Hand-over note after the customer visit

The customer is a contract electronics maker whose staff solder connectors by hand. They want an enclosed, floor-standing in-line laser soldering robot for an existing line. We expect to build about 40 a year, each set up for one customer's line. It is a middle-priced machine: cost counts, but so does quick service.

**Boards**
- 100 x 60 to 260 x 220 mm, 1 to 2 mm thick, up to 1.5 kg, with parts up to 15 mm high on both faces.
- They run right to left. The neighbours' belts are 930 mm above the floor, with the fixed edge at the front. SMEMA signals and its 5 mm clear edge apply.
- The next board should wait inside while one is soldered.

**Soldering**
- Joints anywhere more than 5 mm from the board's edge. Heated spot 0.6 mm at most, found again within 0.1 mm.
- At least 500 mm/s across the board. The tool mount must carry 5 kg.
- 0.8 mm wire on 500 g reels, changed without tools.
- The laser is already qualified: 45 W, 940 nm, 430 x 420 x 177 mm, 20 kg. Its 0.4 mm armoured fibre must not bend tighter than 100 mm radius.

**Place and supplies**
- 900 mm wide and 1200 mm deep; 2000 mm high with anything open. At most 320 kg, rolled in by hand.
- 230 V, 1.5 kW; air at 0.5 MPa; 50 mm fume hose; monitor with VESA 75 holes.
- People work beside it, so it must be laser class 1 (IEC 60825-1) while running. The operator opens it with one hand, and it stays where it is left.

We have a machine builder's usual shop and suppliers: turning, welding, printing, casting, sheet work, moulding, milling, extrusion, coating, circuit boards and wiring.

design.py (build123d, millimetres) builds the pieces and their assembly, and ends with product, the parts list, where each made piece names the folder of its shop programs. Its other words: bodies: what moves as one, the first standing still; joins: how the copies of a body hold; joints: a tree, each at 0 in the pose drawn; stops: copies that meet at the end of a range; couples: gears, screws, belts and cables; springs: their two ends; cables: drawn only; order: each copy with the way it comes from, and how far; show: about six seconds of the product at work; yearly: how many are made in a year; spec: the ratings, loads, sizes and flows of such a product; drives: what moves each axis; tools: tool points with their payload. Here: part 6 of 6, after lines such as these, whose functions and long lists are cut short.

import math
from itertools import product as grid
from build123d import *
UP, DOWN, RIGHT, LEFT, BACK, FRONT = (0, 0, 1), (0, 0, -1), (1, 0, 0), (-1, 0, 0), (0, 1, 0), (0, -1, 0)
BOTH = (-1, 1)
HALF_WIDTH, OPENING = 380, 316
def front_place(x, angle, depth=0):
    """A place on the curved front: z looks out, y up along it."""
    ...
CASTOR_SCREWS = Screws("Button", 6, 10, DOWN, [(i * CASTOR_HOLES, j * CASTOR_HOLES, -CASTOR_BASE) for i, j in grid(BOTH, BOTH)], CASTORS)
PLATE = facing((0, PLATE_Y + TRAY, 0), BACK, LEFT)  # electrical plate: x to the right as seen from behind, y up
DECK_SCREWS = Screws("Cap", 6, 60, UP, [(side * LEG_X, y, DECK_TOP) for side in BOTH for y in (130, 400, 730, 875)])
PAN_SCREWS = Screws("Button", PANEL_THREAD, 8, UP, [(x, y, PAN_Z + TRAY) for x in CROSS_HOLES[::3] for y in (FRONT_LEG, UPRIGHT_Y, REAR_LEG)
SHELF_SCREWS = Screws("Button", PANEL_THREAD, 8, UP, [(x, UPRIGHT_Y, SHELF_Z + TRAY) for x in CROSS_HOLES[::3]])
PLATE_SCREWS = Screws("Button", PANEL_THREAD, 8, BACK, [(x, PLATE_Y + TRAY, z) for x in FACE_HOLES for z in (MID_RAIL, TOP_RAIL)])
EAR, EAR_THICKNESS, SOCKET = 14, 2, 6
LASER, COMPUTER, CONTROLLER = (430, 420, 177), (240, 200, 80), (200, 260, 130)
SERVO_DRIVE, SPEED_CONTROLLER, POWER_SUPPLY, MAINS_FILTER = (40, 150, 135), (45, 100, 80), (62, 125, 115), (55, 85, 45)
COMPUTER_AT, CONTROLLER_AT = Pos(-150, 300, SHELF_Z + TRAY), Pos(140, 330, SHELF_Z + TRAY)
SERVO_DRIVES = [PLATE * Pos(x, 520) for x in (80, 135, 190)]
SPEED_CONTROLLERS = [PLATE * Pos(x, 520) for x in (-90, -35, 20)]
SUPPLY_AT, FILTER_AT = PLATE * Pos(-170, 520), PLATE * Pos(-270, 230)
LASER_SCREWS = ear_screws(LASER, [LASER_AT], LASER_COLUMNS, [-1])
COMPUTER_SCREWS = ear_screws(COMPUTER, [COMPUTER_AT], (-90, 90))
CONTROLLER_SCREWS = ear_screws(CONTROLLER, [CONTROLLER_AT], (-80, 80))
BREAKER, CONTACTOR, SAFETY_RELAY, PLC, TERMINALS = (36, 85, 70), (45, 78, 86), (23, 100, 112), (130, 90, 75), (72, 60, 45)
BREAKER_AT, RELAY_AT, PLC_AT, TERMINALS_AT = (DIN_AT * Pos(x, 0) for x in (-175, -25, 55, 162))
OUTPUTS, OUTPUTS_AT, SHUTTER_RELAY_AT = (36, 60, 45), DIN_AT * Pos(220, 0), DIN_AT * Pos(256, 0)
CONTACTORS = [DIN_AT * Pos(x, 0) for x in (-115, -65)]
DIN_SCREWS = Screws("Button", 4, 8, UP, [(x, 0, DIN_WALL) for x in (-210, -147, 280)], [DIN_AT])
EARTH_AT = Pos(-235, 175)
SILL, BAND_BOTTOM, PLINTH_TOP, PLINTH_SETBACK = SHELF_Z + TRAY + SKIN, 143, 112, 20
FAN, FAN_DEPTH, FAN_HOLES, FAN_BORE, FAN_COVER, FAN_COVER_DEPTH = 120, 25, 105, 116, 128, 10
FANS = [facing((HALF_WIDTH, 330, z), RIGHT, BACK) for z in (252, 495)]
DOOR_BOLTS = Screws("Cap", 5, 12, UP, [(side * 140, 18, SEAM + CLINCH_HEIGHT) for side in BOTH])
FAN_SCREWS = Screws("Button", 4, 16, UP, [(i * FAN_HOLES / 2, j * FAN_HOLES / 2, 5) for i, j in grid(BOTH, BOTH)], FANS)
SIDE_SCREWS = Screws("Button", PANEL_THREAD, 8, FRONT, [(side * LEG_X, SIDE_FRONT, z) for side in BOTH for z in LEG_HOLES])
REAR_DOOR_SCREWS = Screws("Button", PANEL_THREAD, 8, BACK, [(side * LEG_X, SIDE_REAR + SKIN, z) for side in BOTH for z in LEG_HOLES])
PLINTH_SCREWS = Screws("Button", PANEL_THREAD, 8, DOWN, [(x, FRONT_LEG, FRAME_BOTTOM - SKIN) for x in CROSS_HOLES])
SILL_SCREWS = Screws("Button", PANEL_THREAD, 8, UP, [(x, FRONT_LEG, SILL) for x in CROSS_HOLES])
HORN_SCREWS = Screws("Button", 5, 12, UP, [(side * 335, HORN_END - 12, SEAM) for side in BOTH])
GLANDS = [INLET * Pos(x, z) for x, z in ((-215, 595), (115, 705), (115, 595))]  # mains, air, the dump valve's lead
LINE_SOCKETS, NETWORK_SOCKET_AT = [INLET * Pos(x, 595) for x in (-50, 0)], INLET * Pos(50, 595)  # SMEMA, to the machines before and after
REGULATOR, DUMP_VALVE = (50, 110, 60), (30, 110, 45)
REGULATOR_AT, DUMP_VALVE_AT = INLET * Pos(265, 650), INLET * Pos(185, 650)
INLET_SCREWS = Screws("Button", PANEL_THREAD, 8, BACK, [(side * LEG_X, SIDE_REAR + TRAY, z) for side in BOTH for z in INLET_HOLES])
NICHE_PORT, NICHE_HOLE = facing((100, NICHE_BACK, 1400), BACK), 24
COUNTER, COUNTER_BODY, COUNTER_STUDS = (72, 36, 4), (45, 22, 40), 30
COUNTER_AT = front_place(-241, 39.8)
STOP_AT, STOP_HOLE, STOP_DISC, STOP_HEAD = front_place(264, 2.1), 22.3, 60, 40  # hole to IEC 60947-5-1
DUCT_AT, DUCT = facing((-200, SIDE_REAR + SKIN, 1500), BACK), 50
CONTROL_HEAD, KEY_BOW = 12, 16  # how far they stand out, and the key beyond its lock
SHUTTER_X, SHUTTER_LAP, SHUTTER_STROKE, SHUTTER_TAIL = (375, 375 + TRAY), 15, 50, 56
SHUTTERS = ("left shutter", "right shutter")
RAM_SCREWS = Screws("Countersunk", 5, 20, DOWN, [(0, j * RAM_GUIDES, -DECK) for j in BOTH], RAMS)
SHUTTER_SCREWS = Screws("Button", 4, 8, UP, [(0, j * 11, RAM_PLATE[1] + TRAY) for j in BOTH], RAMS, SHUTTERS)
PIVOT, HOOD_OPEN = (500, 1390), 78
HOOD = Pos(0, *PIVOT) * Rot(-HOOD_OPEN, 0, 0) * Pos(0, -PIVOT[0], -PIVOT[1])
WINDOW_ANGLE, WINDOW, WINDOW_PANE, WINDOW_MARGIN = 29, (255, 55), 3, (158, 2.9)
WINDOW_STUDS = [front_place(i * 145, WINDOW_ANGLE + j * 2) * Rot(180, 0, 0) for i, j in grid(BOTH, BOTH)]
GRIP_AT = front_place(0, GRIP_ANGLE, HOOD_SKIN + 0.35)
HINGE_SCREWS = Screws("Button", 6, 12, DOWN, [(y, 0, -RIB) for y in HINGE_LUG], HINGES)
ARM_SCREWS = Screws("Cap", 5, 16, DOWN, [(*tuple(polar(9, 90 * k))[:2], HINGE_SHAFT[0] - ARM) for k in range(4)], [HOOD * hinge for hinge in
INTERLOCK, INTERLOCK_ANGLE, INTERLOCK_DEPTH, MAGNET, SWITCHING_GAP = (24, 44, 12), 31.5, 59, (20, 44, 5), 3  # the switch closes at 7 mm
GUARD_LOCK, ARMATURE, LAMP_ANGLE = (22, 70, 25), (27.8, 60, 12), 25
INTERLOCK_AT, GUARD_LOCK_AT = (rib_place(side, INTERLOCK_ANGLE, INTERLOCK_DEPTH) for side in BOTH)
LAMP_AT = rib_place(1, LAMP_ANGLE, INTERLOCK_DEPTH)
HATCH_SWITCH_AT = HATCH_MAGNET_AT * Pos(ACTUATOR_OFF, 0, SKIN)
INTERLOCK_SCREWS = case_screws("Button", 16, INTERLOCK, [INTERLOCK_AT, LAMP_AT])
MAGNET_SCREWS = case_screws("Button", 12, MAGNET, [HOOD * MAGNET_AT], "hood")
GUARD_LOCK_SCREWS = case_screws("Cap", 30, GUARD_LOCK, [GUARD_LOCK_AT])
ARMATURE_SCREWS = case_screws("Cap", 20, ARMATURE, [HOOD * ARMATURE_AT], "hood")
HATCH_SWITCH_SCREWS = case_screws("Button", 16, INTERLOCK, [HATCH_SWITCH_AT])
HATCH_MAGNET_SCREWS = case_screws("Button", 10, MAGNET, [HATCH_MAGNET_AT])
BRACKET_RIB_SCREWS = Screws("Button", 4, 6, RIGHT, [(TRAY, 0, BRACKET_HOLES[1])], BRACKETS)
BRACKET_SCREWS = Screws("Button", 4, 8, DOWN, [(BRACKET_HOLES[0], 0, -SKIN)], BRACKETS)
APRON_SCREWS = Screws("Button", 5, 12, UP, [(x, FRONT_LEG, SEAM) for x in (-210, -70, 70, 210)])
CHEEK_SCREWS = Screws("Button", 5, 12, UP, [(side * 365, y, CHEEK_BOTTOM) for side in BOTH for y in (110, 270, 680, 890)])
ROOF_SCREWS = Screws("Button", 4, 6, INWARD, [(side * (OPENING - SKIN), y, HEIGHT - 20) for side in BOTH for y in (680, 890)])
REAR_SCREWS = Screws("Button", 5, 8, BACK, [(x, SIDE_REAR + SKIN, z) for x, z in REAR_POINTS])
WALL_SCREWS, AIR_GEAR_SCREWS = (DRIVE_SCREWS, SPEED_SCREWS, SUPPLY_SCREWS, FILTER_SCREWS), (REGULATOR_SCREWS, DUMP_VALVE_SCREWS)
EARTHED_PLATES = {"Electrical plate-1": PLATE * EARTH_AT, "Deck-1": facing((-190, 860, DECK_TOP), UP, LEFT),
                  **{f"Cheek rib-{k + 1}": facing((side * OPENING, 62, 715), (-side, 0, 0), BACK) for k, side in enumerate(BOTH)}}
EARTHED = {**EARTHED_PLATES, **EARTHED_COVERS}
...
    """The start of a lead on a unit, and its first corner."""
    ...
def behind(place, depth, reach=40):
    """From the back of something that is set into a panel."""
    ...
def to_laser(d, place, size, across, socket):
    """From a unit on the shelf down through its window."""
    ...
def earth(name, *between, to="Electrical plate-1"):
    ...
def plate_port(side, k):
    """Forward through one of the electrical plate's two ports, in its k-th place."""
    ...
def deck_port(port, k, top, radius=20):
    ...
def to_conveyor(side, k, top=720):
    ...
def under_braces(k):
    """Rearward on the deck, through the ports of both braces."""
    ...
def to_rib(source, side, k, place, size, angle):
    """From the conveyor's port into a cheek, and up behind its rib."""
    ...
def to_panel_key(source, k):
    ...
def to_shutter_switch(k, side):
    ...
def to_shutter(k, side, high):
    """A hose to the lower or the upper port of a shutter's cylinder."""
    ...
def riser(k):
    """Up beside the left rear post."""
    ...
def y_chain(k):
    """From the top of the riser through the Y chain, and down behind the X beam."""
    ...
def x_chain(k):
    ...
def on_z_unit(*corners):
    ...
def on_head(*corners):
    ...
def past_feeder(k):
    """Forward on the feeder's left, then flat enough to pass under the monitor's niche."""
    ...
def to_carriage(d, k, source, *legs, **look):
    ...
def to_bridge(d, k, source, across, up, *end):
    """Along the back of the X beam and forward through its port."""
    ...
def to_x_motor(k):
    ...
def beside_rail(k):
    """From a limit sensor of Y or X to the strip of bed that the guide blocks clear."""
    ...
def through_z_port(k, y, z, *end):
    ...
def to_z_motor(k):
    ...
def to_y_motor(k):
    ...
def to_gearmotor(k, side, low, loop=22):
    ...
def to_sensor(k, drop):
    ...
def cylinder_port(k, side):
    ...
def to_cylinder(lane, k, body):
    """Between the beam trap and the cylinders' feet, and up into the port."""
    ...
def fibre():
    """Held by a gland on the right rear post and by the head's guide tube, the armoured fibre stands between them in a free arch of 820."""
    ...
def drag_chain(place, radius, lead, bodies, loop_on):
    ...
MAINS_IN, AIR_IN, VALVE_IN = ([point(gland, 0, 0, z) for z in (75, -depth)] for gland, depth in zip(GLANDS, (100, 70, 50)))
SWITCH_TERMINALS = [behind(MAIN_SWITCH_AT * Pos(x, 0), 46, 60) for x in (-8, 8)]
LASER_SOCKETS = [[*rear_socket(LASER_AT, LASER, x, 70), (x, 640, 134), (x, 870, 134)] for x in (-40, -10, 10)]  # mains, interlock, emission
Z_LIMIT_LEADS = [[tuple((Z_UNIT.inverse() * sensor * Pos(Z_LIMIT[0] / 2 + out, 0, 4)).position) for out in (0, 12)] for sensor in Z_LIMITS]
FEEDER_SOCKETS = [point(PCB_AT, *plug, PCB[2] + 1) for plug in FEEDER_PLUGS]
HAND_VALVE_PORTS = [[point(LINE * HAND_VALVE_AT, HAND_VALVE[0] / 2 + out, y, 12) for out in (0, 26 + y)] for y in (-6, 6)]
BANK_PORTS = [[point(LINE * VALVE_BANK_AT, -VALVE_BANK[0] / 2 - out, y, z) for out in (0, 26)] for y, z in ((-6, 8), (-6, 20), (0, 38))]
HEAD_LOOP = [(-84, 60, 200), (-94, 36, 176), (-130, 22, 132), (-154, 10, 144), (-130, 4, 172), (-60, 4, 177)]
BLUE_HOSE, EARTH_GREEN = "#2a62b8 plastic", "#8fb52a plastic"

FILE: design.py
# Supply rails
# 230 V, 10 A: gland, main switch, breaker with RCD, filter, terminals; from there the 24 V supply (1.2 A), laser unit (2 A), computer and controller (0.5 A).
# 230 V, 9 A, behind two contactors in series: three servo drives (1.5 A each; 5 A peak to the motor) and three speed controllers (0.15 A each).
# 24 V, output 1, fused at 3 A: both safety relays, the contactors' coils and both Z brakes (1.1 A together).
# 24 V, output 2, fused at 2 A: PLC, sensors and guard lock (0.8 A). A PLC output holds the lock, by way of safety relay 1's leads.
# 24 V, output 3, fused at 3 A: fans, counter, work lamp, monitor and camera (1.4 A). The cores of the last two join their signal leads behind the computer.
# 24 V, output 4, fused at 2 A, behind the third poles of the same contactors: output terminals; from there feeder board (0.5 A),
#   valve bank (0.2 A) and dump valve (0.1 A).
# Y, X and Z motors: a power and an encoder lead each from their drives; the Z power lead also feeds both brakes (0.5 A), which its drive switches.
# Limit sensors: two on each axis, to its drive, which brakes on either and homes on the first. Conveyor motors: one lead each from their speed controllers.
# Laser: gate and 0 to 10 V power from the motion controller, which times preheat, wire feed and afterheat at each joint; RS-232 from the computer.
# Feed motor, its encoder and the wire sensor: on the feeder board, which the motion controller commands by way of the output terminals.
# Valves: switched by the PLC, by way of the same terminals. Board sensors and both SMEMA sockets: to the PLC. Network socket: to the computer.
# Safety relay 1: stop button, hood switch, guard lock and hatch switch, two channels each. It drops both contactors, and so every drive and the air,
#   the brakes' supply and relay 2. Only the reset button arms it again, and only if both contactors and the dump valve have fallen.
# Safety relay 2: key switch and both shutter switches. It opens the laser's interlock and the servo drives' safe torque off while a board slot is open.
# Earth: gland to electrical plate; from there to deck, doors and inlet panel; from the deck to cheeks, apron, roof and rear panel; a core in each mains
#   and motor lead. The frame, the lower covers and the conveyor are bonded through their screws, whose seats and threads are masked.
# Air, 0.5 MPa: regulator, dump valve, gland, hand valve, valve bank; from there to stops, clamps and shutters, and throttled to nozzle and jet.
CABLES = [
    fixed(9, *MAINS_IN, *reversed(SWITCH_TERMINALS[0])),
    fixed(3, *behind(GLANDS[0], 12), (190, 885, 175), *reversed(lead(PLATE * EARTH_AT, (16, 0, 3), (20, 0, 10))), finish=EARTH_GREEN),
    earth("Deck-1", *reversed(deck_port(0, 11, 700, 6)), (-270, 880, 175), (190, 800, 175)),
    earth("Rear door-1"), earth("Inlet panel-1", (200, 890, 175)), earth("Front door-1", (290, 120, 372), *reversed(plate_port(1, 7)), (205, 800, 175)),
    earth("Cheek rib-1", (-290, 230, 712), *under_braces(2), to="Deck-1"), earth("Apron-1", (-40, 250, 690), *under_braces(4), to="Deck-1"),
    earth("Cheek rib-2", (290, 250, 686), (-150, 260, 686), *under_braces(5), to="Deck-1"), earth("Rear panel-1", (-120, 880, 690), (-230, 900, 690), to="Deck-1"),
    earth("Roof-1", (-262, 915, 1450), (-300, 918, 1230), (-300, 918, 700), to="Deck-1"),
    bridged(7, SWITCH_TERMINALS[1], terminal(BREAKER_AT, BREAKER, 12, 840)),
    bridged(7, terminal(BREAKER_AT, BREAKER, -12, 810), terminal(FILTER_AT, MAINS_FILTER, 20, 810)),
    bridged(7, terminal(FILTER_AT, MAINS_FILTER, -25, 850), terminal(TERMINALS_AT, TERMINALS, -10, 850, -28)),
    bridged(6, terminal(TERMINALS_AT, TERMINALS, 8, 860, -28), terminal(CONTACTORS[0], CONTACTOR, 10, 860)),
    bridged(5, terminal(CONTACTORS[0], CONTACTOR, -10, 820), terminal(CONTACTORS[1], CONTACTOR, -10, 820)),
    bridged(5, terminal(TERMINALS_AT, TERMINALS, 8, 880, -14), terminal(SUPPLY_AT, POWER_SUPPLY, -40, 880)),
    *(bridged(5, terminal(CONTACTORS[1], CONTACTOR, 12, 885, 12 * k - 12), terminal(drive, SERVO_DRIVE, -50, 885)) for k, drive in enumerate(SERVO_DRIVES)),
    *(bridged(4, terminal(CONTACTORS[1], CONTACTOR, 2, 830, 12 * k - 12), terminal(place, SPEED_CONTROLLER, 0, 830))
      for k, place in enumerate(SPEED_CONTROLLERS)),
    bridged(7, terminal(TERMINALS_AT, TERMINALS, -8, across=0), LASER_SOCKETS[0]),
    *(bridged(5, terminal(TERMINALS_AT, TERMINALS, 8, 800, 14 * k + 14) + plate_port(-1, k), rear_socket(place, size, -50))
      for k, (place, size) in enumerate(((COMPUTER_AT, COMPUTER), (CONTROLLER_AT, CONTROLLER)))),

    *(bridged(4, terminal(SUPPLY_AT, POWER_SUPPLY, -20, 860, 12 * k - 6), terminal(place, SAFETY_RELAY, 20, 860, -6))
      for k, place in enumerate((RELAY_AT, SHUTTER_RELAY_AT))),
    bridged(4, terminal(SUPPLY_AT, POWER_SUPPLY, -5, 850), terminal(PLC_AT, PLC, 12, 850, -50)),
    bridged(4, terminal(SUPPLY_AT, POWER_SUPPLY, -50, 870, 14) + [(-240, 870, 400)] + plate_port(-1, 7), rear_socket(COMPUTER_AT, COMPUTER, -35)),
    bridged(4, terminal(SUPPLY_AT, POWER_SUPPLY, -30, 845), terminal(CONTACTORS[0], CONTACTOR, 10, 845, -14)),
    bridged(4, terminal(CONTACTORS[0], CONTACTOR, -10, 830, -14), terminal(CONTACTORS[1], CONTACTOR, -10, 830, -14)),
    bridged(4, terminal(CONTACTORS[1], CONTACTOR, -14, 845, 14), terminal(OUTPUTS_AT, OUTPUTS, -8, 845, -12)),
    bridged(4, terminal(PLC_AT, PLC, 12, 805, 58), terminal(OUTPUTS_AT, OUTPUTS, -8, 805, 0)),
    bridged(4, terminal(OUTPUTS_AT, OUTPUTS, -8, 790, 12) + plate_port(-1, 4), rear_socket(CONTROLLER_AT, CONTROLLER, -35, 60)),
    *(bridged(3, terminal(PLC_AT, PLC, -12, 835, 10 + 25 * k), terminal(place, SAFETY_RELAY, 8, 835, 6)) for k, place in enumerate((RELAY_AT, SHUTTER_RELAY_AT))),
    *(bridged(3, terminal(RELAY_AT, SAFETY_RELAY, -8 * k - 8, 840), terminal(place, CONTACTOR, -4, 840, 16)) for k, place in enumerate(CONTACTORS)),
    bridged(3, terminal(RELAY_AT, SAFETY_RELAY, 12, 875), terminal(SERVO_DRIVES[2], SERVO_DRIVE, -15, 875)),
    bridged(3, terminal(RELAY_AT, SAFETY_RELAY, -22, 855), terminal(SHUTTER_RELAY_AT, SAFETY_RELAY, -14, 855)),
    *(bridged(3, terminal(SHUTTER_RELAY_AT, SAFETY_RELAY, 0, 865, 6 * k - 6), terminal(drive, SERVO_DRIVE, -40, 865, 6)) for k, drive in enumerate(SERVO_DRIVES)),
    bridged(3, terminal(SHUTTER_RELAY_AT, SAFETY_RELAY, -22), LASER_SOCKETS[1]),
    to_laser(5, CONTROLLER_AT, CONTROLLER, 30, 70),  # gate, power set-point, ready and fault
    to_laser(4, COMPUTER_AT, COMPUTER, 40, -100),  # RS-232
    *(bridged(5, terminal(PLC_AT, PLC, 2, 880, 12 * k - 58), behind(socket, 14)) for k, socket in enumerate(LINE_SOCKETS)),
    bridged(5, behind(NETWORK_SOCKET_AT, 14) + [(-240, 880, 430)] + plate_port(-1, 5), rear_socket(COMPUTER_AT, COMPUTER, 0)),
    bridged(4, terminal(PLC_AT, PLC, -12, 800, 50) + plate_port(-1, 2), rear_socket(CONTROLLER_AT, CONTROLLER, -20, 70)),
    bridged(4, rear_socket(COMPUTER_AT, COMPUTER, 60, 100), rear_socket(CONTROLLER_AT, CONTROLLER, 10)),
    bridged(4, terminal(SERVO_DRIVES[0], SERVO_DRIVE, -30, 890) + plate_port(1, 8), rear_socket(CONTROLLER_AT, CONTROLLER, 50)),
    *(bridged(4, terminal(a, SERVO_DRIVE, 0, 865, 6), terminal(b, SERVO_DRIVE, 0, 865, -6)) for a, b in zip(SERVO_DRIVES, SERVO_DRIVES[1:])),
    *(bridged(3, terminal(PLC_AT, PLC, -12, 815, 20 * k - 50), terminal(place, SPEED_CONTROLLER, 25, 815)) for k, place in enumerate(SPEED_CONTROLLERS)),
    *(fixed(3, *terminal(SUPPLY_AT, POWER_SUPPLY, 10 + 12 * k, 845), *plate_port(1, 5 + k), (338, 560, 400), point(fan, FAN / 2 + 50, 0, -14),
            point(fan, FAN / 2, 0, -14))
      for k, fan in enumerate(FANS)),
    fixed(5, *terminal(RELAY_AT, SAFETY_RELAY, 4), *to_conveyor(1, 10, 700), point(STOP_AT, 0, 0, -100), point(STOP_AT, 0, 0, -46)),
    to_rib(terminal(RELAY_AT, SAFETY_RELAY, -2, 880), -1, 2, INTERLOCK_AT, INTERLOCK, INTERLOCK_ANGLE),
    to_rib(terminal(RELAY_AT, SAFETY_RELAY, -2, 850, -6), 1, 2, GUARD_LOCK_AT, GUARD_LOCK, INTERLOCK_ANGLE),
    to_rib(terminal(SUPPLY_AT, POWER_SUPPLY, 52, 880), 1, 0, LAMP_AT, INTERLOCK, LAMP_ANGLE),
    to_panel_key(terminal(RELAY_AT, SAFETY_RELAY, -2, 885, 6), 0), to_panel_key(terminal(SHUTTER_RELAY_AT, SAFETY_RELAY, -7, 845), 1),
    to_panel_key([*LASER_SOCKETS[2], (-280, 870, 330)], 2), to_shutter_switch(0, -1), to_shutter_switch(1, 1),
    fixed(4, *terminal(RELAY_AT, SAFETY_RELAY, 16, 888, 6), *deck_port(0, 2, 760, 24), (-281, 929, 860), (-281, 929, 1300),
          *reversed(lead(HATCH_SWITCH_AT, (0, INTERLOCK[1] / 2, 7), (0, 40, 0)))),
    fixed(6, *terminal(SUPPLY_AT, POWER_SUPPLY, 40, 885), *deck_port(0, 8, 930, 25), (-304, 560, 945), (-304, 505, 1010),
          *reversed(lead(ROOF_PLUG_AT, (0, -ROOF_PLUG[1] / 2, 14), (0, -24, 0)))),

    fixed(6, *lead(ROOF_PLUG_AT, (0, ROOF_PLUG[1] / 2, 14), (0, 30, 0)), (-306, 450, 1262), (-292, 330, 1272), *reversed(behind(COUNTER_AT, COUNTER_BODY[2], 30))),
    fixed(7, *rear_socket(COMPUTER_AT, COMPUTER, -20), *reversed(plate_port(-1, 8)), *deck_port(0, 0, 1555, 25), (100, 800, 1555), (100, 560, 1545),
          point(NICHE_PORT, 0, 0, 60), point(NICHE_PORT, 0, 0, -35), (-40, 340, 1298), (-52, 212, 1298), (-4, 212, 1328), (-8, 262, 1306), (30, 345, 1306),
          point(MONITOR_AT, 80, -35, -45), point(MONITOR_AT, 80, -35, 0)),

    to_gearmotor(0, -1, 828, 53), to_gearmotor(1, -1, 760), to_gearmotor(2, 1, 745, 52),
    to_sensor(0, -322), to_sensor(2, 262),
    fixed(3, *terminal(PLC_AT, PLC, 12), *to_conveyor(-1, 4, 735), (78, 180, 735), point(LINE * AMPLIFIER_AT, -AMPLIFIER[0] / 2, 9, 9)),
    fixed(3, *lead(LINE * SENSORS[1], (0, 3, SENSOR[2]), (0, 0, 14)), (-131, 233, 838), (-175, 226, 838), (-160, 200, 826), (72, 200, 826), (72, 182, 826),
          point(LINE * AMPLIFIER_AT, -AMPLIFIER[0] / 2, 15, 7)),
    fixed(5, *terminal(OUTPUTS_AT, OUTPUTS, 8, 830, -12), *to_conveyor(-1, 6, 850), (-80, 128, 866), *reversed(BANK_PORTS[2])),
    fixed(6, *terminal(OUTPUTS_AT, OUTPUTS, 8, 880, 12), *reversed(VALVE_IN), *reversed(lead(DUMP_VALVE_AT, (0, -35, DUMP_VALVE[2] + SOCKET), (0, 0, 24)))),
    fixed(8, *lead(REGULATOR_AT, (REGULATOR[0] / 2, 5, 30), (60, 0, 0)), finish=BLUE_HOSE),
    fixed(8, point(REGULATOR_AT, -REGULATOR[0] / 2, 5, 30), point(DUMP_VALVE_AT, DUMP_VALVE[0] / 2, 5, 30), finish=BLUE_HOSE),
    fixed(6, *lead(DUMP_VALVE_AT, (-DUMP_VALVE[0] / 2, 5, 30), (-35, 0, 0)), *AIR_IN, *reversed(under_braces(3)), (-225, 160, 730),
          (*HAND_VALVE_PORTS[0][1][:2], 790), *reversed(HAND_VALVE_PORTS[0])),
    fixed(6, *HAND_VALVE_PORTS[1], (*HAND_VALVE_PORTS[1][1][:2], BANK_PORTS[0][1][2]), BANK_PORTS[0][0]),
    to_cylinder(0, 0, "cabinet"), to_cylinder(1, 1, "cabinet"), to_cylinder(2, 5, "rear rail"), to_cylinder(3, 3, "rear rail"),
    fixed(4, cylinder_port(1, 1), cylinder_port(2, -1)),
    cable(4, ("rear rail", cylinder_port(3, 1), (-60, 440, 850), (-22, 436, 837.5), (-13, 478, 837.5), (-13, 470, 953), (33, 470, 953), (33, 478, 837.5),
              (-5, 440, 837.5), (22, 432, 850), cylinder_port(4, -1))),
    *(to_shutter(k, side, high) for k, side in enumerate(BOTH) for high in (0, 1)),
    fixed(36, point(DUCT_AT, 0, 0, -10), point(DUCT_AT, 0, 0, -110), (-348, 720, 1500), (-348, 450, 1460), (-348, 345, 1340), (-348, 335, 1190),
          (-348, 225, 1015), finish="#6d7472 plastic"),

    *drag_chain(Y_CHAIN_AT, Y_CHAIN_RADIUS, Y_CHAIN_LEAD, ("cabinet", "bridge"), 0),
    *drag_chain(X_CHAIN_AT, X_CHAIN_RADIUS, X_CHAIN_LEAD, ("bridge", "carriage"), 1),
    to_y_motor(0), to_y_motor(1), to_x_motor(0), to_x_motor(1), to_z_motor(0), to_z_motor(1),
    *(cable(3, (body, *beside_rail(k + 1), *reversed(lead(LIMITS[k], (-3, -LIMIT[1] / 2, 2.5), (0, -15, 0))))) for k, body in ((0, "cabinet"), (2, "bridge"))),
    fixed(3, *beside_rail(0), *(point(Y_AXES[0], *corner) for corner in ((224, 16.5, 2.5), (224, -24, 8), (250, -24, -40))),
          *reversed(deck_port(0, 10, 800, 22)), *reversed(terminal(SERVO_DRIVES[0], SERVO_DRIVE, 55))),
    to_bridge(3, 8, terminal(SERVO_DRIVES[1], SERVO_DRIVE, 55), 0, 4, point(X_AXIS, 240, 16.5, 2.5), *reversed(beside_rail(2))),
    cable(3, on_z_unit(*Z_LIMIT_LEADS[1], *reversed(Z_LIMIT_LEADS[0]))),
    cable(3, on_z_unit((-22, 110, 154), (*BRAKE_LEAD, 154), (*BRAKE_LEAD, -33), (-9, 85, -33))),  # from the Z motor's power plug to the screw's brake
    to_carriage(3, 6, terminal(SERVO_DRIVES[2], SERVO_DRIVE, 55), through_z_port(6, Z_MOTOR_Y - 5, 100, (-25, Z_MOTOR_Y - 5, 100), *reversed(Z_LIMIT_LEADS[0]))),
    to_carriage(4, 2, terminal(OUTPUTS_AT, OUTPUTS, 8, 880), on_z_unit((-82, 310, 222), (-58, 290, 224), (-58, 261, 266), (30, 261, 266)),
                ("carriage", FEEDER_SOCKETS[0])),
    cable(3, ("carriage", FEEDER_SOCKETS[1]), on_z_unit((10, 232, 243), (-4, 222, 243))),
    cable(3, ("carriage", FEEDER_SOCKETS[2]), on_z_unit((30, 202, 238), (82, 202, 234), (82, 290, 234), (30, 290, 234))),
    to_carriage(4, 5, [*rear_socket(COMPUTER_AT, COMPUTER, 20), *reversed(plate_port(-1, 1))], on_z_unit(*past_feeder(5), *HEAD_LOOP, (0, 0, 174)),
                on_head((0, 0, CAMERA_Z + CAMERA[1] + SOCKET))),
    cable(4, ("carriage", FEEDER_SOCKETS[0]), on_z_unit((30, 258, 272), (-60, 245, 272), (-64, 224, 228), (-83, 192, 209),
                                                      *((x - 4, y + 6, z + 4) for x, y, z in HEAD_LOOP), (HEAD_PORTS[1].position.X, 0, 175)),
          on_head((HEAD_PORTS[1].position.X, 0, SOCKET_AT.position.Z), point(SOCKET_AT, 0, 0, -9))),
    fibre(),
    cable(3, ("cabinet", *BANK_PORTS[1], (-150, 160, 712), *under_braces(0), (*riser(7)[1][:2], 760), riser(7)[1]), *y_chain(7), *x_chain(7),
          on_z_unit(*past_feeder(7), (-80, 50, 196), (-68, 22, 170)), on_head((-50, 16, 180), (-37, 22.5, 135), (-37, 22.5, 92), (-28, 18, 80), (-25, 16, 60),
                                                                               (-21, 20, GAS_AT.position.Z)),
          ("head", point(GAS_PLUG_AT, 0, 10, 4))),
    cable(3, ("head", point(GAS_PLUG_AT, 0, 0, 8), point(GAS_PLUG_AT, 0, 0, 24), point(HEAD, 70, 40, 52),
              *(point(POSTS_OF_TOOLS[1] * TOOL_BORE, 0, 0, AIR_JET[0] - out) for out in (20, 0)))),
    cable(WIRE, ("carriage", point(FEEDER, REEL_AT.position.X, -TOOL_REACH, WIRE_Z), point(POSTS_OF_TOOLS[2] * TOOL_BORE, 0, 0, WIRE_GUIDE[0])), finish="tin"),
    cable(2, ("carriage", *(point(POSTS_OF_TOOLS[2] * TOOL_BORE, 0, 0, WIRE_GUIDE[0] - out) for out in (0, 23))),
          on_z_unit((-68, 232, 243), (-94, 192, 205), (-88, 60, 198), (-80, 20, 150)),
          on_head((-84, 8, 140), (-112, 0, 88), (-84, 0, 62)), ("head", *(point(POSTS_OF_TOOLS[0] * TOOL_BORE, 0, 0, NEEDLE[0] - out) for out in (12, 0))),
          finish="#7d807c plastic"),
]


# ---------------------------------------------------------------- order of assembly

def put(names, direction=UP, travel=80):
    return {"put": one(names) if isinstance(names, str) else names, "from": list(direction), "travel": travel}


def lay(names, *moves):
    """A step of several straight moves, given from the place outward."""
    return {"put": one(names) if isinstance(names, str) else names, "path": [list(move) for move in moves]}


def fasten(*patterns, units=None, room=15, via=()):
    """One step for each way that the screws go in. units: which of those that have the pattern; via: their way out of a closed room."""
    steps = []
    for pattern in patterns:
        ways = {}
        for k, (copy, place) in enumerate(zip(pattern.copies, pattern.places)):
            if units is None or k // len(pattern.seats) in units:
                ways.setdefault(tuple(way(place)), []).append(copy)
        steps += [lay(names, [v * (pattern.length + room) for v in direction], *via) for direction, names in ways.items()]
    return steps


def group(name, *steps):
    return {"group": name, "steps": list(steps)}


def fit(name, direction=UP, travel=200):
    return put([f"@{name}"], direction, travel)


def pin(*patterns, units=None):
    """Dowels go in before the piece that slips over them."""
    return fasten(*patterns, units=units, room=0)


def earthing(name):
    """A toothed washer and a lug, under a screw or on a stud with its nut."""
    k, out = list(EARTHED).index(name), way(EARTHED[name])
    stack, stud = [put(each(piece, k + 1), out, 20) for piece in ("Toothed washer", "Earth lug")], k + 1 - len(EARTHED_PLATES)
    if name in EARTHED_PLATES:
        return [*stack, *fasten(EARTH_SCREWS, units=[k])]
    return [put(each("Earth stud", stud), against(out), 20), *stack, put(each("Earth nut", stud), out, 20)]


def with_nuts(tray, side):
    """A tray with its clinch nuts pressed in from that side."""
    return group(tray, put([tray]), put([nut for nut, owner in TRAY_OF_NUT.items() if owner == tray], side, 10))


def bearings(name, *numbers):
    return rings(name, "inner", *numbers) + rings(name, "outer", *numbers)


def wound(*names):
    """An endless belt is laid round its wheels while it is slack."""
    return {"put": list(names), "in_place": "wound"}


def belt_drive(belt, pulleys, direction):
    """Both pulleys are hung loose into the belt, and go on to their shafts with it."""
    return [group(belt, put(pulleys), wound(*one(belt))), fit(belt, direction, 40)]


def against(direction):
    return [-v for v in direction]


def ball_screw_set(k, name, fixed_seat, free_seat):
    """A screw with its nut, bracket, bumpers and bearings."""
    ahead = way(SCREW_AXES[k])
    back = against(ahead)
    return [put(name, ahead), put(each("Nut bracket", k + 1), ahead, 300), *fasten(NUT_SCREWS, units=[k]),
            group(f"fixed end {k + 1}", put(fixed_seat), put(bearings("Thrust bearing", 2 * k + 2), back),
                  put(bearings("Thrust bearing", 2 * k + 1), back), put(each("Bearing retainer", 2 * k + 1), back), *fasten(RETAINER_SCREWS, units=[2 * k]),
                  put(each("Bumper", 2 * k + 1), back)),
            fit(f"fixed end {k + 1}", ahead, 80), put(each("Bearing lock nut", k + 1), ahead), *free_seat]


def long_axis(k):
    """The ball screw of Y (0) or X (1), between its two bearing blocks."""
    ahead = way(SCREW_AXES[k])
    free = [group(f"free end {k + 1}", put(each("Bearing block", 2 * k + 2)), put(bearings("Bearing", k + 1), ahead),
                  put(each("Bearing retainer", 2 * k + 2), ahead), *fasten(RETAINER_SCREWS, units=[2 * k + 1]), put(each("Bumper", 2 * k + 2), ahead)),
            fit(f"free end {k + 1}", against(ahead), 80)]
    ends, out = [2 * k, 2 * k + 1], way(DRIVEN_AXES[k])
    return [*pin(BEARING_DOWELS, units=ends), put(each("Limit sensor", 2 * k + 1, 2 * k + 2), out), *fasten(LIMIT_SCREWS, units=ends),
            group(f"screw {k + 1}", *ball_screw_set(k, [f"Ball screw-{k + 1}", f"Ball nut-{k + 1}"], each("Bearing block", 2 * k + 1), free)),
            fit(f"screw {k + 1}", out), *fasten(BEARING_BLOCK_SCREWS, BEARING_FOOT_SCREWS, units=ends)]


def guide(k):
    """The rail of an axis and its two blocks."""
    return [put(each("Guide rail", k + 1), way(AXES[k])), *fasten(RAIL_SCREWS, units=[k]),
            *(put(each("Guide block", 2 * k + n), way(AXES[k], LEFT), 500) for n in (2, 1))]


def conveyor_rail(rail):
    """What the front plate (0) or the rear rail (1) carries on its inner face."""
    inward, numbers = (BACK, FRONT)[rail], range(9 * rail + 1, 9 * rail + 10)
    lifts = range(3 * rail + 1, 3 * rail + 4)
    return [put([*each("Short bed", 2 * rail + 1, 2 * rail + 2), *each("Long bed", rail + 1)], inward), *fasten(BED_SCREWS[rail]),
            put(each("Idler stud", *numbers) + each("Idler wheel", *numbers), inward),
            put(each("Tensioner nut", 3 * rail + 1, 3 * rail + 2, 3 * rail + 3), against(inward)),
            put(each("Cylinder body", *lifts) + each("Cylinder piston", *lifts), inward), *fasten(CYLINDER_SCREWS, units=[n - 1 for n in lifts]),
            put(each("Clamp blade", rail + 1) + each("Stop finger", rail + 1), inward), *fasten(LIFT_SCREWS, units=[n - 1 for n in lifts])]


def cheek(k, *fittings):
    inward = (RIGHT, LEFT)[k]
    return group(f"cheek {k + 1}", put([CHEEKS[k]]), put(each("Clinch nut", 3 * k + 1, 3 * k + 2, 3 * k + 3), FRONT, 20),
                 put(each("Slot ledge", k + 1), inward), put(each("Cheek band", k + 1), (0, -1, 1)), put(each("Cheek rib", k + 1), inward),
                 put(each("Hood buffer", k + 1), inward), put(each("Buffer nut", k + 1), against(inward), 20),
                 lay(each("Hinge case", k + 1) + each("Hinge shaft", k + 1), [-8 * v for v in inward], (0, 0, -120), [100 * v for v in inward]),
                 *fasten(HINGE_SCREWS, units=[k]), *(step for n, side in ((k + 1, UP), (k + 3, DOWN))
                                                     for step in (with_nuts(f"Panel bracket-{n}", side), fit(f"Panel bracket-{n}", inward, 80))),
                 *fasten(BRACKET_RIB_SCREWS, units=[k, k + 2]), *earthing(f"Cheek rib-{k + 1}"), put(each("Side seal", k + 1), inward),
                 put(each("Pocket seal", k + 1), inward), *fittings)


FRAME_STEPS = [
    put(first(4, "Foot plate")), put(first(4, "Leg")), put(first(2, "Side rail"), UP, 650), put(first(2, "Upright"), UP, 600), put(each("Side rail", 3, 4)),
    put(first(8, "Bolt sleeve")),
    put(first(8, "Cross rail"), FRONT, 1000), put(first(4, "Castor fork", "Castor wheel"), DOWN), *fasten(CASTOR_SCREWS),
    *(step for n in (1, 2, 3, 4) for step in (group(f"foot {n}", put(each("Levelling foot", n) + each("Foot pad", n)), put(each("Foot nut", n))),
                                              fit(f"foot {n}", DOWN, 80))),
    with_nuts("Floor pan-1", DOWN), lay(["@Floor pan-1"], (0, 0, 4), (0, -1000, 0)), *fasten(PAN_SCREWS), put(first(2, "Laser keeper"), UP, 20),
    with_nuts("Shelf-1", DOWN), lay(["@Shelf-1"], (0, 0, 4), (0, -750, 0)), *fasten(SHELF_SCREWS), put(one("Computer", "Motion controller"), UP, 400),
    *fasten(COMPUTER_SCREWS, CONTROLLER_SCREWS, room=350),
    group("electrics", *with_nuts("Electrical plate-1", FRONT)["steps"], put(each("Clinch nut", 9), FRONT), put(first(2, "Plate grommet"), BACK, 10),
          put([*first(3, "Servo drive", "Speed controller"), *one("Power supply", "Mains filter", "DIN rail")], BACK),
          *fasten(*WALL_SCREWS, DIN_SCREWS), *earthing("Electrical plate-1"), put(DIN_DEVICES, BACK)),
    lay(["@electrics"], (0, 12, 0), (0, 0, 560)), *fasten(PLATE_SCREWS), put(first(2, "Door catch"), FRONT),
]

# Each 608 bearing is pressed on to its shaft by the inner ring, and slides into its seat with it.
CONVEYOR_STEPS = [
    group("conveyor", put("Front plate"), *conveyor_rail(0), put(first(3, "Board sensor"), BACK), *fasten(SENSOR_SCREWS),
          put("Sensor amplifier", FRONT), *fasten(AMPLIFIER_SCREWS),
          put(first(3, "Gearmotor", "Gearmotor shaft", "Tachometer cover"), FRONT), *fasten(GEARMOTOR_SCREWS),
          put(first(3, "Drive pulley"), BACK), wound(*one(*ZONE_BELTS)),
          put("Edge guide"), *fasten(GUIDE_SCREWS, units=[0]), put(first(2, "Guide shaft"), BACK), *fasten(SHAFT_FRONT_SCREWS),
          put(each("Stop collar", 1, 3), BACK, 320),
          group("rear rail", put("Rear rail"), put(bearings("Pulley bearing", 1, 2, 3), FRONT), put(first(3, "Sliding pulley"), FRONT), *conveyor_rail(1),
                wound(*(f"{belt}-2" for belt in ZONE_BELTS)), put(each("Edge guide", 2)), *fasten(GUIDE_SCREWS, units=[1]),
                put(first(2, "Linear bushing"), BACK), *fasten(BUSHING_SCREWS), put(first(2, "Lead screw", "Lead nut"), BACK, 400), *fasten(LEAD_NUT_SCREWS),
                put(bearings("Bearing", 7, 8), BACK), put(bearings("Bearing", 9, 10), FRONT)),
          fit("rear rail", BACK, 360),
          *(step for n in (1, 2, 3) for step in (group(f"drive shaft {n}", put(each("Drive shaft", n)), put(bearings("Bearing", n + 3), BACK)),
                                                 fit(f"drive shaft {n}", BACK, 320))),
          *fasten(PULLEY_SCREWS), put(each("Stop collar", 2, 4), BACK),
          group("rear beam", put("Rear beam"), put(each("Conveyor leg", 3, 4), BACK), *fasten(STAND_SCREWS, units=[2, 3]),
                put(one("Tension stud", "Tension roller"), BACK), put(each("Tensioner nut", 7), FRONT)),
          fit("rear beam", BACK, 60), *fasten(SHAFT_REAR_SCREWS), put(first(2, "Conveyor leg"), DOWN), *fasten(STAND_SCREWS, units=[0, 1]),
          *belt_drive("Width belt", each("Timing pulley", 2, 3), BACK), *fasten(WIDTH_HUB_SCREWS),
          put("Beam trap", DOWN), *fasten(TRAP_SCREWS),
          put("Clamp plate", FRONT), *fasten(CLAMP_PLATE_SCREWS), put("Width clamp", FRONT), *fasten(WIDTH_CLAMP_SCREWS), put("Clamp lever", LEFT, 30),
          put(one("Handwheel", "Valve bank", "Hand valve", "Valve knob"), FRONT), *fasten(HANDWHEEL_SCREW, VALVE_SCREWS, HAND_VALVE_SCREWS)),
    group("deck", put("Deck"), put(first(3, "Deck grommet")), *earthing("Deck-1"),
          put(first(2, "Shutter cylinder", "Shutter piston")), *fasten(RAM_SCREWS), put(one("Left shutter", "Right shutter")), *fasten(SHUTTER_SCREWS),
          *(step for k, post in enumerate(POST_NAMES) for step in (group(post, put([post]), *pin(POST_FOOT_DOWELS, POST_TOP_DOWELS, units=[k])), fit(post))),
          *fasten(POST_FOOT_SCREWS), put("Post brace", UP, 620), *fasten(BRACE_SCREWS, units=[0, 2]), put(each("Post brace", 2), UP, 620),
          *fasten(BRACE_SCREWS, units=[1, 3]), put("Brace grommet", BACK, 10), put(each("Brace grommet", 2), FRONT, 10),
          put("Shutter switch", LEFT), put(each("Shutter switch", 2), RIGHT),
          *fasten(SHUTTER_SWITCH_SCREWS), put("Fibre bracket", BACK), *fasten(FIBRE_BRACKET_SCREWS), put(each("Cable gland", 4)),
          put(each("Gland nut", 7), DOWN), fit("conveyor"), put("Roof plug", FRONT), *fasten(STAND_FOOT_SCREWS, ROOF_PLUG_SCREWS)),
    fit("deck"), *fasten(DECK_SCREWS),
    *(lay(each("Deck nut", *range(4 * k + 1, 4 * k + 5)), (0, 0, -20), (side * 80, 0, 0)) for k, side in enumerate(BOTH)),
]

GANTRY_STEPS = [
    put(one("Y drive beam", "Y idle beam")), *fasten(POST_TOP_SCREWS), *guide(0), *guide(1),
    *long_axis(0), put("Y coupling", BACK), *pin(Y_PLATE_DOWELS), put("Y motor plate", BACK), *fasten(Y_PLATE_SCREWS),
    put(one("Y servo stator", "Y servo rotor"), BACK), *fasten(Y_MOTOR_SCREWS),
    put(first(2, "Slider")), *fasten(BLOCK_SCREWS, units=[0, 1]), *fasten(NUT_BRACKET_SCREWS, units=[0]),
    put("Hanger", RIGHT), put(each("Hanger", 2), LEFT), *fasten(HANGER_SCREWS),
    group("x axis", put("X beam"), *pin(X_PLATE_DOWELS, BEAM_DOWELS), *guide(2), put("X motor plate", FRONT), *fasten(X_PLATE_SCREWS),
          *long_axis(1), put("X coupling", RIGHT, 120), put(one("X servo stator", "X servo rotor"), RIGHT, 120),
          *fasten(SMALL_MOTOR_SCREWS, units=[0]),
          put(each("Slider", 3), FRONT), *fasten(BLOCK_SCREWS, units=[2]), *pin(Z_MOUNT_DOWELS),
          *fasten(NUT_BRACKET_SCREWS, units=[1]), put("X cover", FRONT), *fasten(X_COVER_SCREWS), put("X chain tray", BACK), *fasten(X_TRAY_SCREWS)),
    fit("x axis", DOWN, 150), *fasten(BEAM_SCREWS),
    group("z unit",
          *ball_screw_set(2, one("Z ball screw", "Z ball nut"), one("Z top plate"), []),
          put("Z motor plate"), *fasten(Z_MOTOR_PLATE_SCREWS), put(one("Z servo stator", "Z servo rotor"), DOWN), *fasten(SMALL_MOTOR_SCREWS, units=[1]),
          *belt_drive("Z belt", one("Z screw pulley", "Timing pulley"), UP), *fasten(*Z_HUB_SCREWS),
          *(step for k, sensors in enumerate(([put(first(2, "Z limit sensor"), RIGHT), *fasten(LIMIT_SCREWS, units=[4, 5])], []))
            for step in (group(f"z side {k + 1}", put(each("Z side plate", k + 1)), *pin(Z_BACK_DOWELS, units=[k]), *sensors,
                               put(each("Z guide rail", k + 1), FRONT), *fasten(Z_RAIL_SCREWS, units=[k]), put(each("Z guide block", k + 1), DOWN, 140)),
                         fit(f"z side {k + 1}", (LEFT, RIGHT)[k], 60))),
          put("Z back plate", BACK), *fasten(Z_BACK_SCREWS, Z_TOP_SCREWS),
          group("z foot", put("Z bottom plate"), put(each("Bumper", 6))), fit("z foot", DOWN, 60), put(bearings("Bearing", 3), DOWN), *fasten(Z_BOTTOM_SCREWS),
          put(each("Bearing retainer", 6), DOWN), *fasten(RETAINER_SCREWS, units=[5]),
          put(each("Board spacer", 5, 6), DOWN), put(one("Screw brake", "Brake hub"), DOWN), *fasten(BRAKE_SCREWS, BRAKE_HUB_SCREW),
          group("z slide", put("Z slide"), *pin(HEAD_DOWELS)), fit("z slide", FRONT, 80), *fasten(Z_BLOCK_SCREWS), *fasten(NUT_BRACKET_SCREWS, units=[2])),
    fit("z unit", FRONT, 300), *fasten(Z_MOUNT_SCREWS), put("Z cover", FRONT, 150), *fasten(Z_COVER_SCREWS),
    put(each("Drag chain bracket", 3), BACK), *fasten(X_CHAIN_SCREWS[0]),
    group("feeder", put("Feeder plate"), put(one("Feed motor", "Feed motor shaft"), FRONT), *fasten(FEED_MOTOR_SCREWS), put("Feed roller", BACK),
          *fasten(ROLLER_SCREW), put(each("Tool post", 3, 4), BACK), *fasten(TOOL_SCREWS, units=[2, 3]), put("Wire guide", LEFT),
          put(each("Wire guide", 2), RIGHT), *fasten(TOOL_SET_SCREWS, units=[2, 3]), put("Pinch lever", BACK), put("Lever pivot", BACK),
          put(bearings("Pinch bearing", 1), BACK), *fasten(PINCH_SCREW), put("Pinch spring"), put("Spring seat"), *fasten(SEAT_SCREWS),
          put(one("Wire sensor", "Reel pivot"), BACK), *fasten(WIRE_SENSOR_SCREWS, REEL_SCREW),
          put("Carriage deck", DOWN), *fasten(FEEDER_SCREWS), put(first(4, "Board spacer")), lay("Feeder board", (0, 0, 15), (90, 0, 0)), *fasten(PCB_SCREWS)),
    fit("feeder"), *fasten(TOP_DECK_SCREWS), put(each("Drag chain bracket", 4), BACK), *fasten(X_CHAIN_SCREWS[1]), put("Solder reel", BACK),
    put("Reel knob", BACK),
    put("Y chain arm", RIGHT), *fasten(Y_ARM_SCREWS), put("Y chain tray", LEFT, 160), *fasten(Y_TRAY_SCREWS), put(first(2, "Drag chain bracket"), FRONT),

    *fasten(*Y_CHAIN_SCREWS),
]

HEAD_STEPS = [
    group("head", put("Optics casing"), group("mirror", put("Mirror tube"), put("Dichroic mirror", against(way(MIRROR_AT))), put("Relay lens")),
          fit("mirror", UP, 80), *fasten(TUBE_SCREWS), put("Camera"),
          group("barrel", put("Lens barrel"), put("Lens", DOWN), put("Retaining ring", DOWN),
                group("nozzle", put("Nozzle"), put("Protective glass")), fit("nozzle", DOWN, 40)), fit("barrel", DOWN, 40), *fasten(BARREL_SCREW),
          put("Fibre block", LEFT), *fasten(FIBRE_SCREWS), put("Collimator", LEFT), *fasten(COLLIMATOR_SCREW), put("Head plate", BACK), *fasten(CASING_SCREWS),
          group("yoke", put("Tool yoke"), put(one("Needle adjuster", "Adjuster slide"), BACK), *fasten(ADJUSTER_SCREWS), put(first(2, "Tool post"), FRONT),
                *fasten(TOOL_SCREWS, units=[0, 1]), *(put(name, way(post, LEFT)) for name, post in zip(("Solder needle", "Air jet"), POSTS_OF_TOOLS)),
                *fasten(TOOL_SET_SCREWS, units=[0, 1])),
          lay(["@yoke"], (0, -1, 0), (0, 0, -100)), *fasten(YOKE_SCREWS), put("Gas fitting", BACK),
          put("Fibre holder", BACK), *fasten(HOLDER_SCREWS), put("Fibre plug", BACK), put("Fibre guide", BACK), *fasten(FIBRE_TUBE_SCREWS), put("Fibre boot"),
          group("head cover", put("Head cover"), put(first(2, "Grommet"), UP, 10), put("Service socket", FRONT), put("Socket nut", BACK)),
          fit("head cover", UP, 120), *fasten(HEAD_COVER_SCREWS)),
    lay(["@head"], (0, -10, 0), (-10, 0, -40), (0, -420, 0)), *fasten(HEAD_SCREWS),
]

COVER_STEPS = [
    group("right side", put("Right side panel"), put(first(2, "Fan"), LEFT), put(first(2, "Fan cover"), RIGHT), *fasten(FAN_SCREWS)),
    fit("right side", RIGHT, 100),
    put("Left side panel", LEFT), *fasten(SIDE_SCREWS), put("Plinth", FRONT), *fasten(PLINTH_SCREWS),
    cheek(0, put("Interlock switch", RIGHT), *fasten(INTERLOCK_SCREWS, units=[0]), put(one("Reset button", "Key switch", "Emission lamp"), LEFT),
          put([*first(2, "Panel contact block"), *one("Lamp block")], RIGHT)),
    cheek(1, put(one("Work lamp", "Guard lock"), LEFT), *fasten(INTERLOCK_SCREWS, units=[1]), *fasten(GUARD_LOCK_SCREWS)),
    fit("cheek 1", LEFT, 120), fit("cheek 2", RIGHT, 120),
    *(lay(CHEEK_SCREWS.copies[4 * k + n:4 * k + n + 2], (0, 0, 40), (side * -150, 0, 0), *out) for k, side in enumerate(BOTH)
      for n, out in ((0, [(0, -320, 0)]), (2, [(0, 0, 240), (0, 320, 0)]))),
    group("apron", put("Apron"), lay(each("Clinch nut", 10, 11), (0, 0, 10), (0, 80, 0)), *earthing("Apron-1"), put("Stop disc", way(STOP_AT)),
          put("Stop button", way(STOP_AT)), put("Stop contact block", against(way(STOP_AT)))),
    fit("apron", FRONT, 120),
    *fasten(APRON_SCREWS, room=200, via=[(0, -100, 0)]), *fasten(BRACKET_SCREWS, units=[2, 3]), put("Hood seal", FRONT),
    lay("Laser unit", (0, -20, 0), (0, 0, 1), (0, -600, 0)), *fasten(LASER_SCREWS, via=[(0, -120, 0)]),
    group("fascia", put("Fascia"), put(first(2, "Door pin"), DOWN, 20)), fit("fascia", FRONT, 120), *fasten(SILL_SCREWS, via=[(0, -80, 0)]),
    *(lay([screw], (0, 0, 40), (side * -300, 0, 0), (0, 0, 300), (0, -150, 0)) for screw, side in zip(HORN_SCREWS.copies, BOTH)),
    group("front door", put("Front door"), *earthing("Front door-1")),
    {**lay(["@front door"], (0, 0, 12), (0, -80, 0)), "turn": {"at": [0, 0, SILL], "axis": list(RIGHT), "angle": 6}},
    *fasten(DOOR_BOLTS, via=[(0, 50, 0), (0, 0, 300), (0, -150, 0)]),
    group("roof", put("Roof"), lay("Niche", (0, 100, 0), (0, 0, -300)), put("Niche side", LEFT), put(each("Niche side", 2), RIGHT, 20),
          put("Roof skirt", LEFT, 30), put(each("Roof skirt", 2), RIGHT, 30), *earthing("Roof-1"),
          put(each("Clinch nut", 7, 8), FRONT, 20), put(first(4, "Stand stud"), DOWN, 20), put("Niche grommet", BACK, 10),
          put(one("Hour counter", "Counter display"), way(COUNTER_AT)), put(first(2, "Counter nut"), against(way(COUNTER_AT)), 15), put("Top seal", DOWN)),
    lay(["@roof"], (0, -25, 0), (0, 0, 400)), *fasten(ROOF_SCREWS, via=[(0, 0, -40), (0, 320, 0)]), *fasten(BRACKET_SCREWS, units=[0, 1]),
    group("hood", put("Hood skin"), put("Hood arm", LEFT), put(each("Hood arm", 2), RIGHT), put("Hood grip", against(way(HOOD * GRIP_AT))),
          put(first(2, "Grip end"), against(way(HOOD * GRIP_AT))),
          *(put(each("Window stud", k + 1), against(way(HOOD * stud)), 20) for k, stud in enumerate(WINDOW_STUDS)),
          *(put(name, against(way(HOOD * front_place(0, WINDOW_ANGLE)))) for name in ("Hood window", "Window frame")),
          *(put(each("Window nut", k + 1), way(HOOD * stud), 20) for k, stud in enumerate(WINDOW_STUDS)), put("Interlock actuator", RIGHT),
          put("Lock armature", LEFT), *fasten(MAGNET_SCREWS, ARMATURE_SCREWS)),
    fit("hood", (0, -1, 1), 400), *fasten(ARM_SCREWS, room=115, via=[(0, 500, 0)]),
    group("monitor", put(one("Monitor", "Screen")), put("Monitor stand", BACK), *fasten(MONITOR_SCREWS)), lay(["@monitor"], (0, 0, 12), (0, -200, 0)),
    put(first(4, "Stand nut"), UP, 320),
    lay(one("Mouse", "Keypad"), (0, 0, 2), (0, -120, 0)),
    group("inlet", *with_nuts("Inlet panel-1", FRONT)["steps"], *earthing("Inlet panel-1"),
          put([*first(3, "Cable gland"), *first(2, "Line socket"), *one("Network socket", "Main switch handle", "Filter regulator", "Dump valve")], BACK),
          put([*first(6, "Gland nut"), *one("Main switch")], FRONT), *fasten(*AIR_GEAR_SCREWS)),
    fit("inlet", BACK, 80), *fasten(INLET_SCREWS),
    group("rear door", put("Rear door"), *earthing("Rear door-1")), fit("rear door", BACK, 80), *fasten(REAR_DOOR_SCREWS),
    group("rear panel", *with_nuts("Rear panel-1", BACK)["steps"], *earthing("Rear panel-1"), put(first(2, "Hatch stud"), FRONT, 20), put("Duct spigot", BACK),
          put(["Duct nut-1", "Interlock switch-2"], FRONT), *fasten(HATCH_SWITCH_SCREWS)),
    fit("rear panel", BACK, 80), *fasten(REAR_SCREWS),
    group("hatch", *with_nuts("Reel hatch-1", BACK)["steps"], put(each("Interlock actuator", 2), FRONT), *fasten(HATCH_MAGNET_SCREWS)),
    fit("hatch", BACK, 40), put(first(2, "Hatch nut"), BACK, 20),
    put("Work board", RIGHT, 150),
]

WORK_SPOT = WORK_X + WORK_RUN - HEAD_X
FOCUS_DOWN = PASS_LINE + WORK[2] + 2 - FOCUS_Z
BELT_TURN = math.degrees(WORK_RUN / (DRIVE_PULLEY / 2 + BELT[1]))
SHOW = [
    {"move": {"stopper": STROKE, "rear stopper": STROKE}, "seconds": 0.2},
    {"move": {"work": WORK_RUN, **{f"zone {n} shaft": BELT_TURN for n in (1, 2, 3)}}, "seconds": 1.2},
    {"move": {"front clamp": -BLADE_TOP, "rear clamp": -BLADE_TOP, **dict.fromkeys(SHUTTERS, SHUTTER_STROKE)}, "seconds": 0.4},
    {"move": {"x": 200, "y": -120, "z": Z_LIFT}, "seconds": 0.6},
    {"move": {"x": WORK_SPOT + 20, "y": BOARD_EDGE + 50 - HEAD_Y, "z": -20}, "seconds": 0.7},
    {"move": {"z": FOCUS_DOWN}, "seconds": 0.4},
    {"move": {"feed roller": -90, "reel": 18}, "seconds": 0.4},
    {"move": {"z": -30}, "seconds": 0.3},
    {"move": {"x": WORK_SPOT - 20, "y": BOARD_EDGE + 150 - HEAD_Y}, "seconds": 0.5},
    {"move": {"z": FOCUS_DOWN}, "seconds": 0.3},
    {"move": {"feed roller": -180, "reel": 36}, "seconds": 0.4},
    {"move": {"z": 0}, "seconds": 0.4},
    {"move": {"x": 0, "y": 0, "hood": HOOD_OPEN}, "seconds": 1.2},
]

product = {
    "name": "Enclosed in-line laser soldering robot",
    "yearly": 40,
    "pieces": PIECES,
    "bodies": BODIES,
    "joins": JOINS,
    "joints": JOINTS,
    "stops": STOPS,
    "couples": COUPLES,
    "drives": DRIVEN,
    "tools": [{"on": "Nozzle-1", "at": point(HEAD, 0, 0, NOZZLE_TIP[1]), "payload_kg": 5}],
    "springs": [{"copy": "Pinch spring-1", "from": ["pinch lever", point(FEEDER * SPRING_AT)],
                 "to": ["carriage", point(FEEDER * SPRING_AT, 0, 0, SPRING_LENGTH)]}],
    "cables": CABLES,
    "order": [*FRAME_STEPS, *CONVEYOR_STEPS, *GANTRY_STEPS, *HEAD_STEPS, *COVER_STEPS],
    "show": SHOW,
    "spec": {"grams": 250000, "size": [2 * HALF_WIDTH + FAN_COVER_DEPTH + CONTROL_HEAD + KEY_BOW, None, 1760], "volts": 230, "watts": 1500,
             "mates": [["Monitor stand-1", "VESA 75"]],
             "flows": [{"of": "air", "bar": 0.5, "in": point(GAS_PLUG_AT, 0, 0, -5), "out": point(HEAD, 0, 0, NOZZLE_TIP[1] + 1), "bore": 2}]},
}
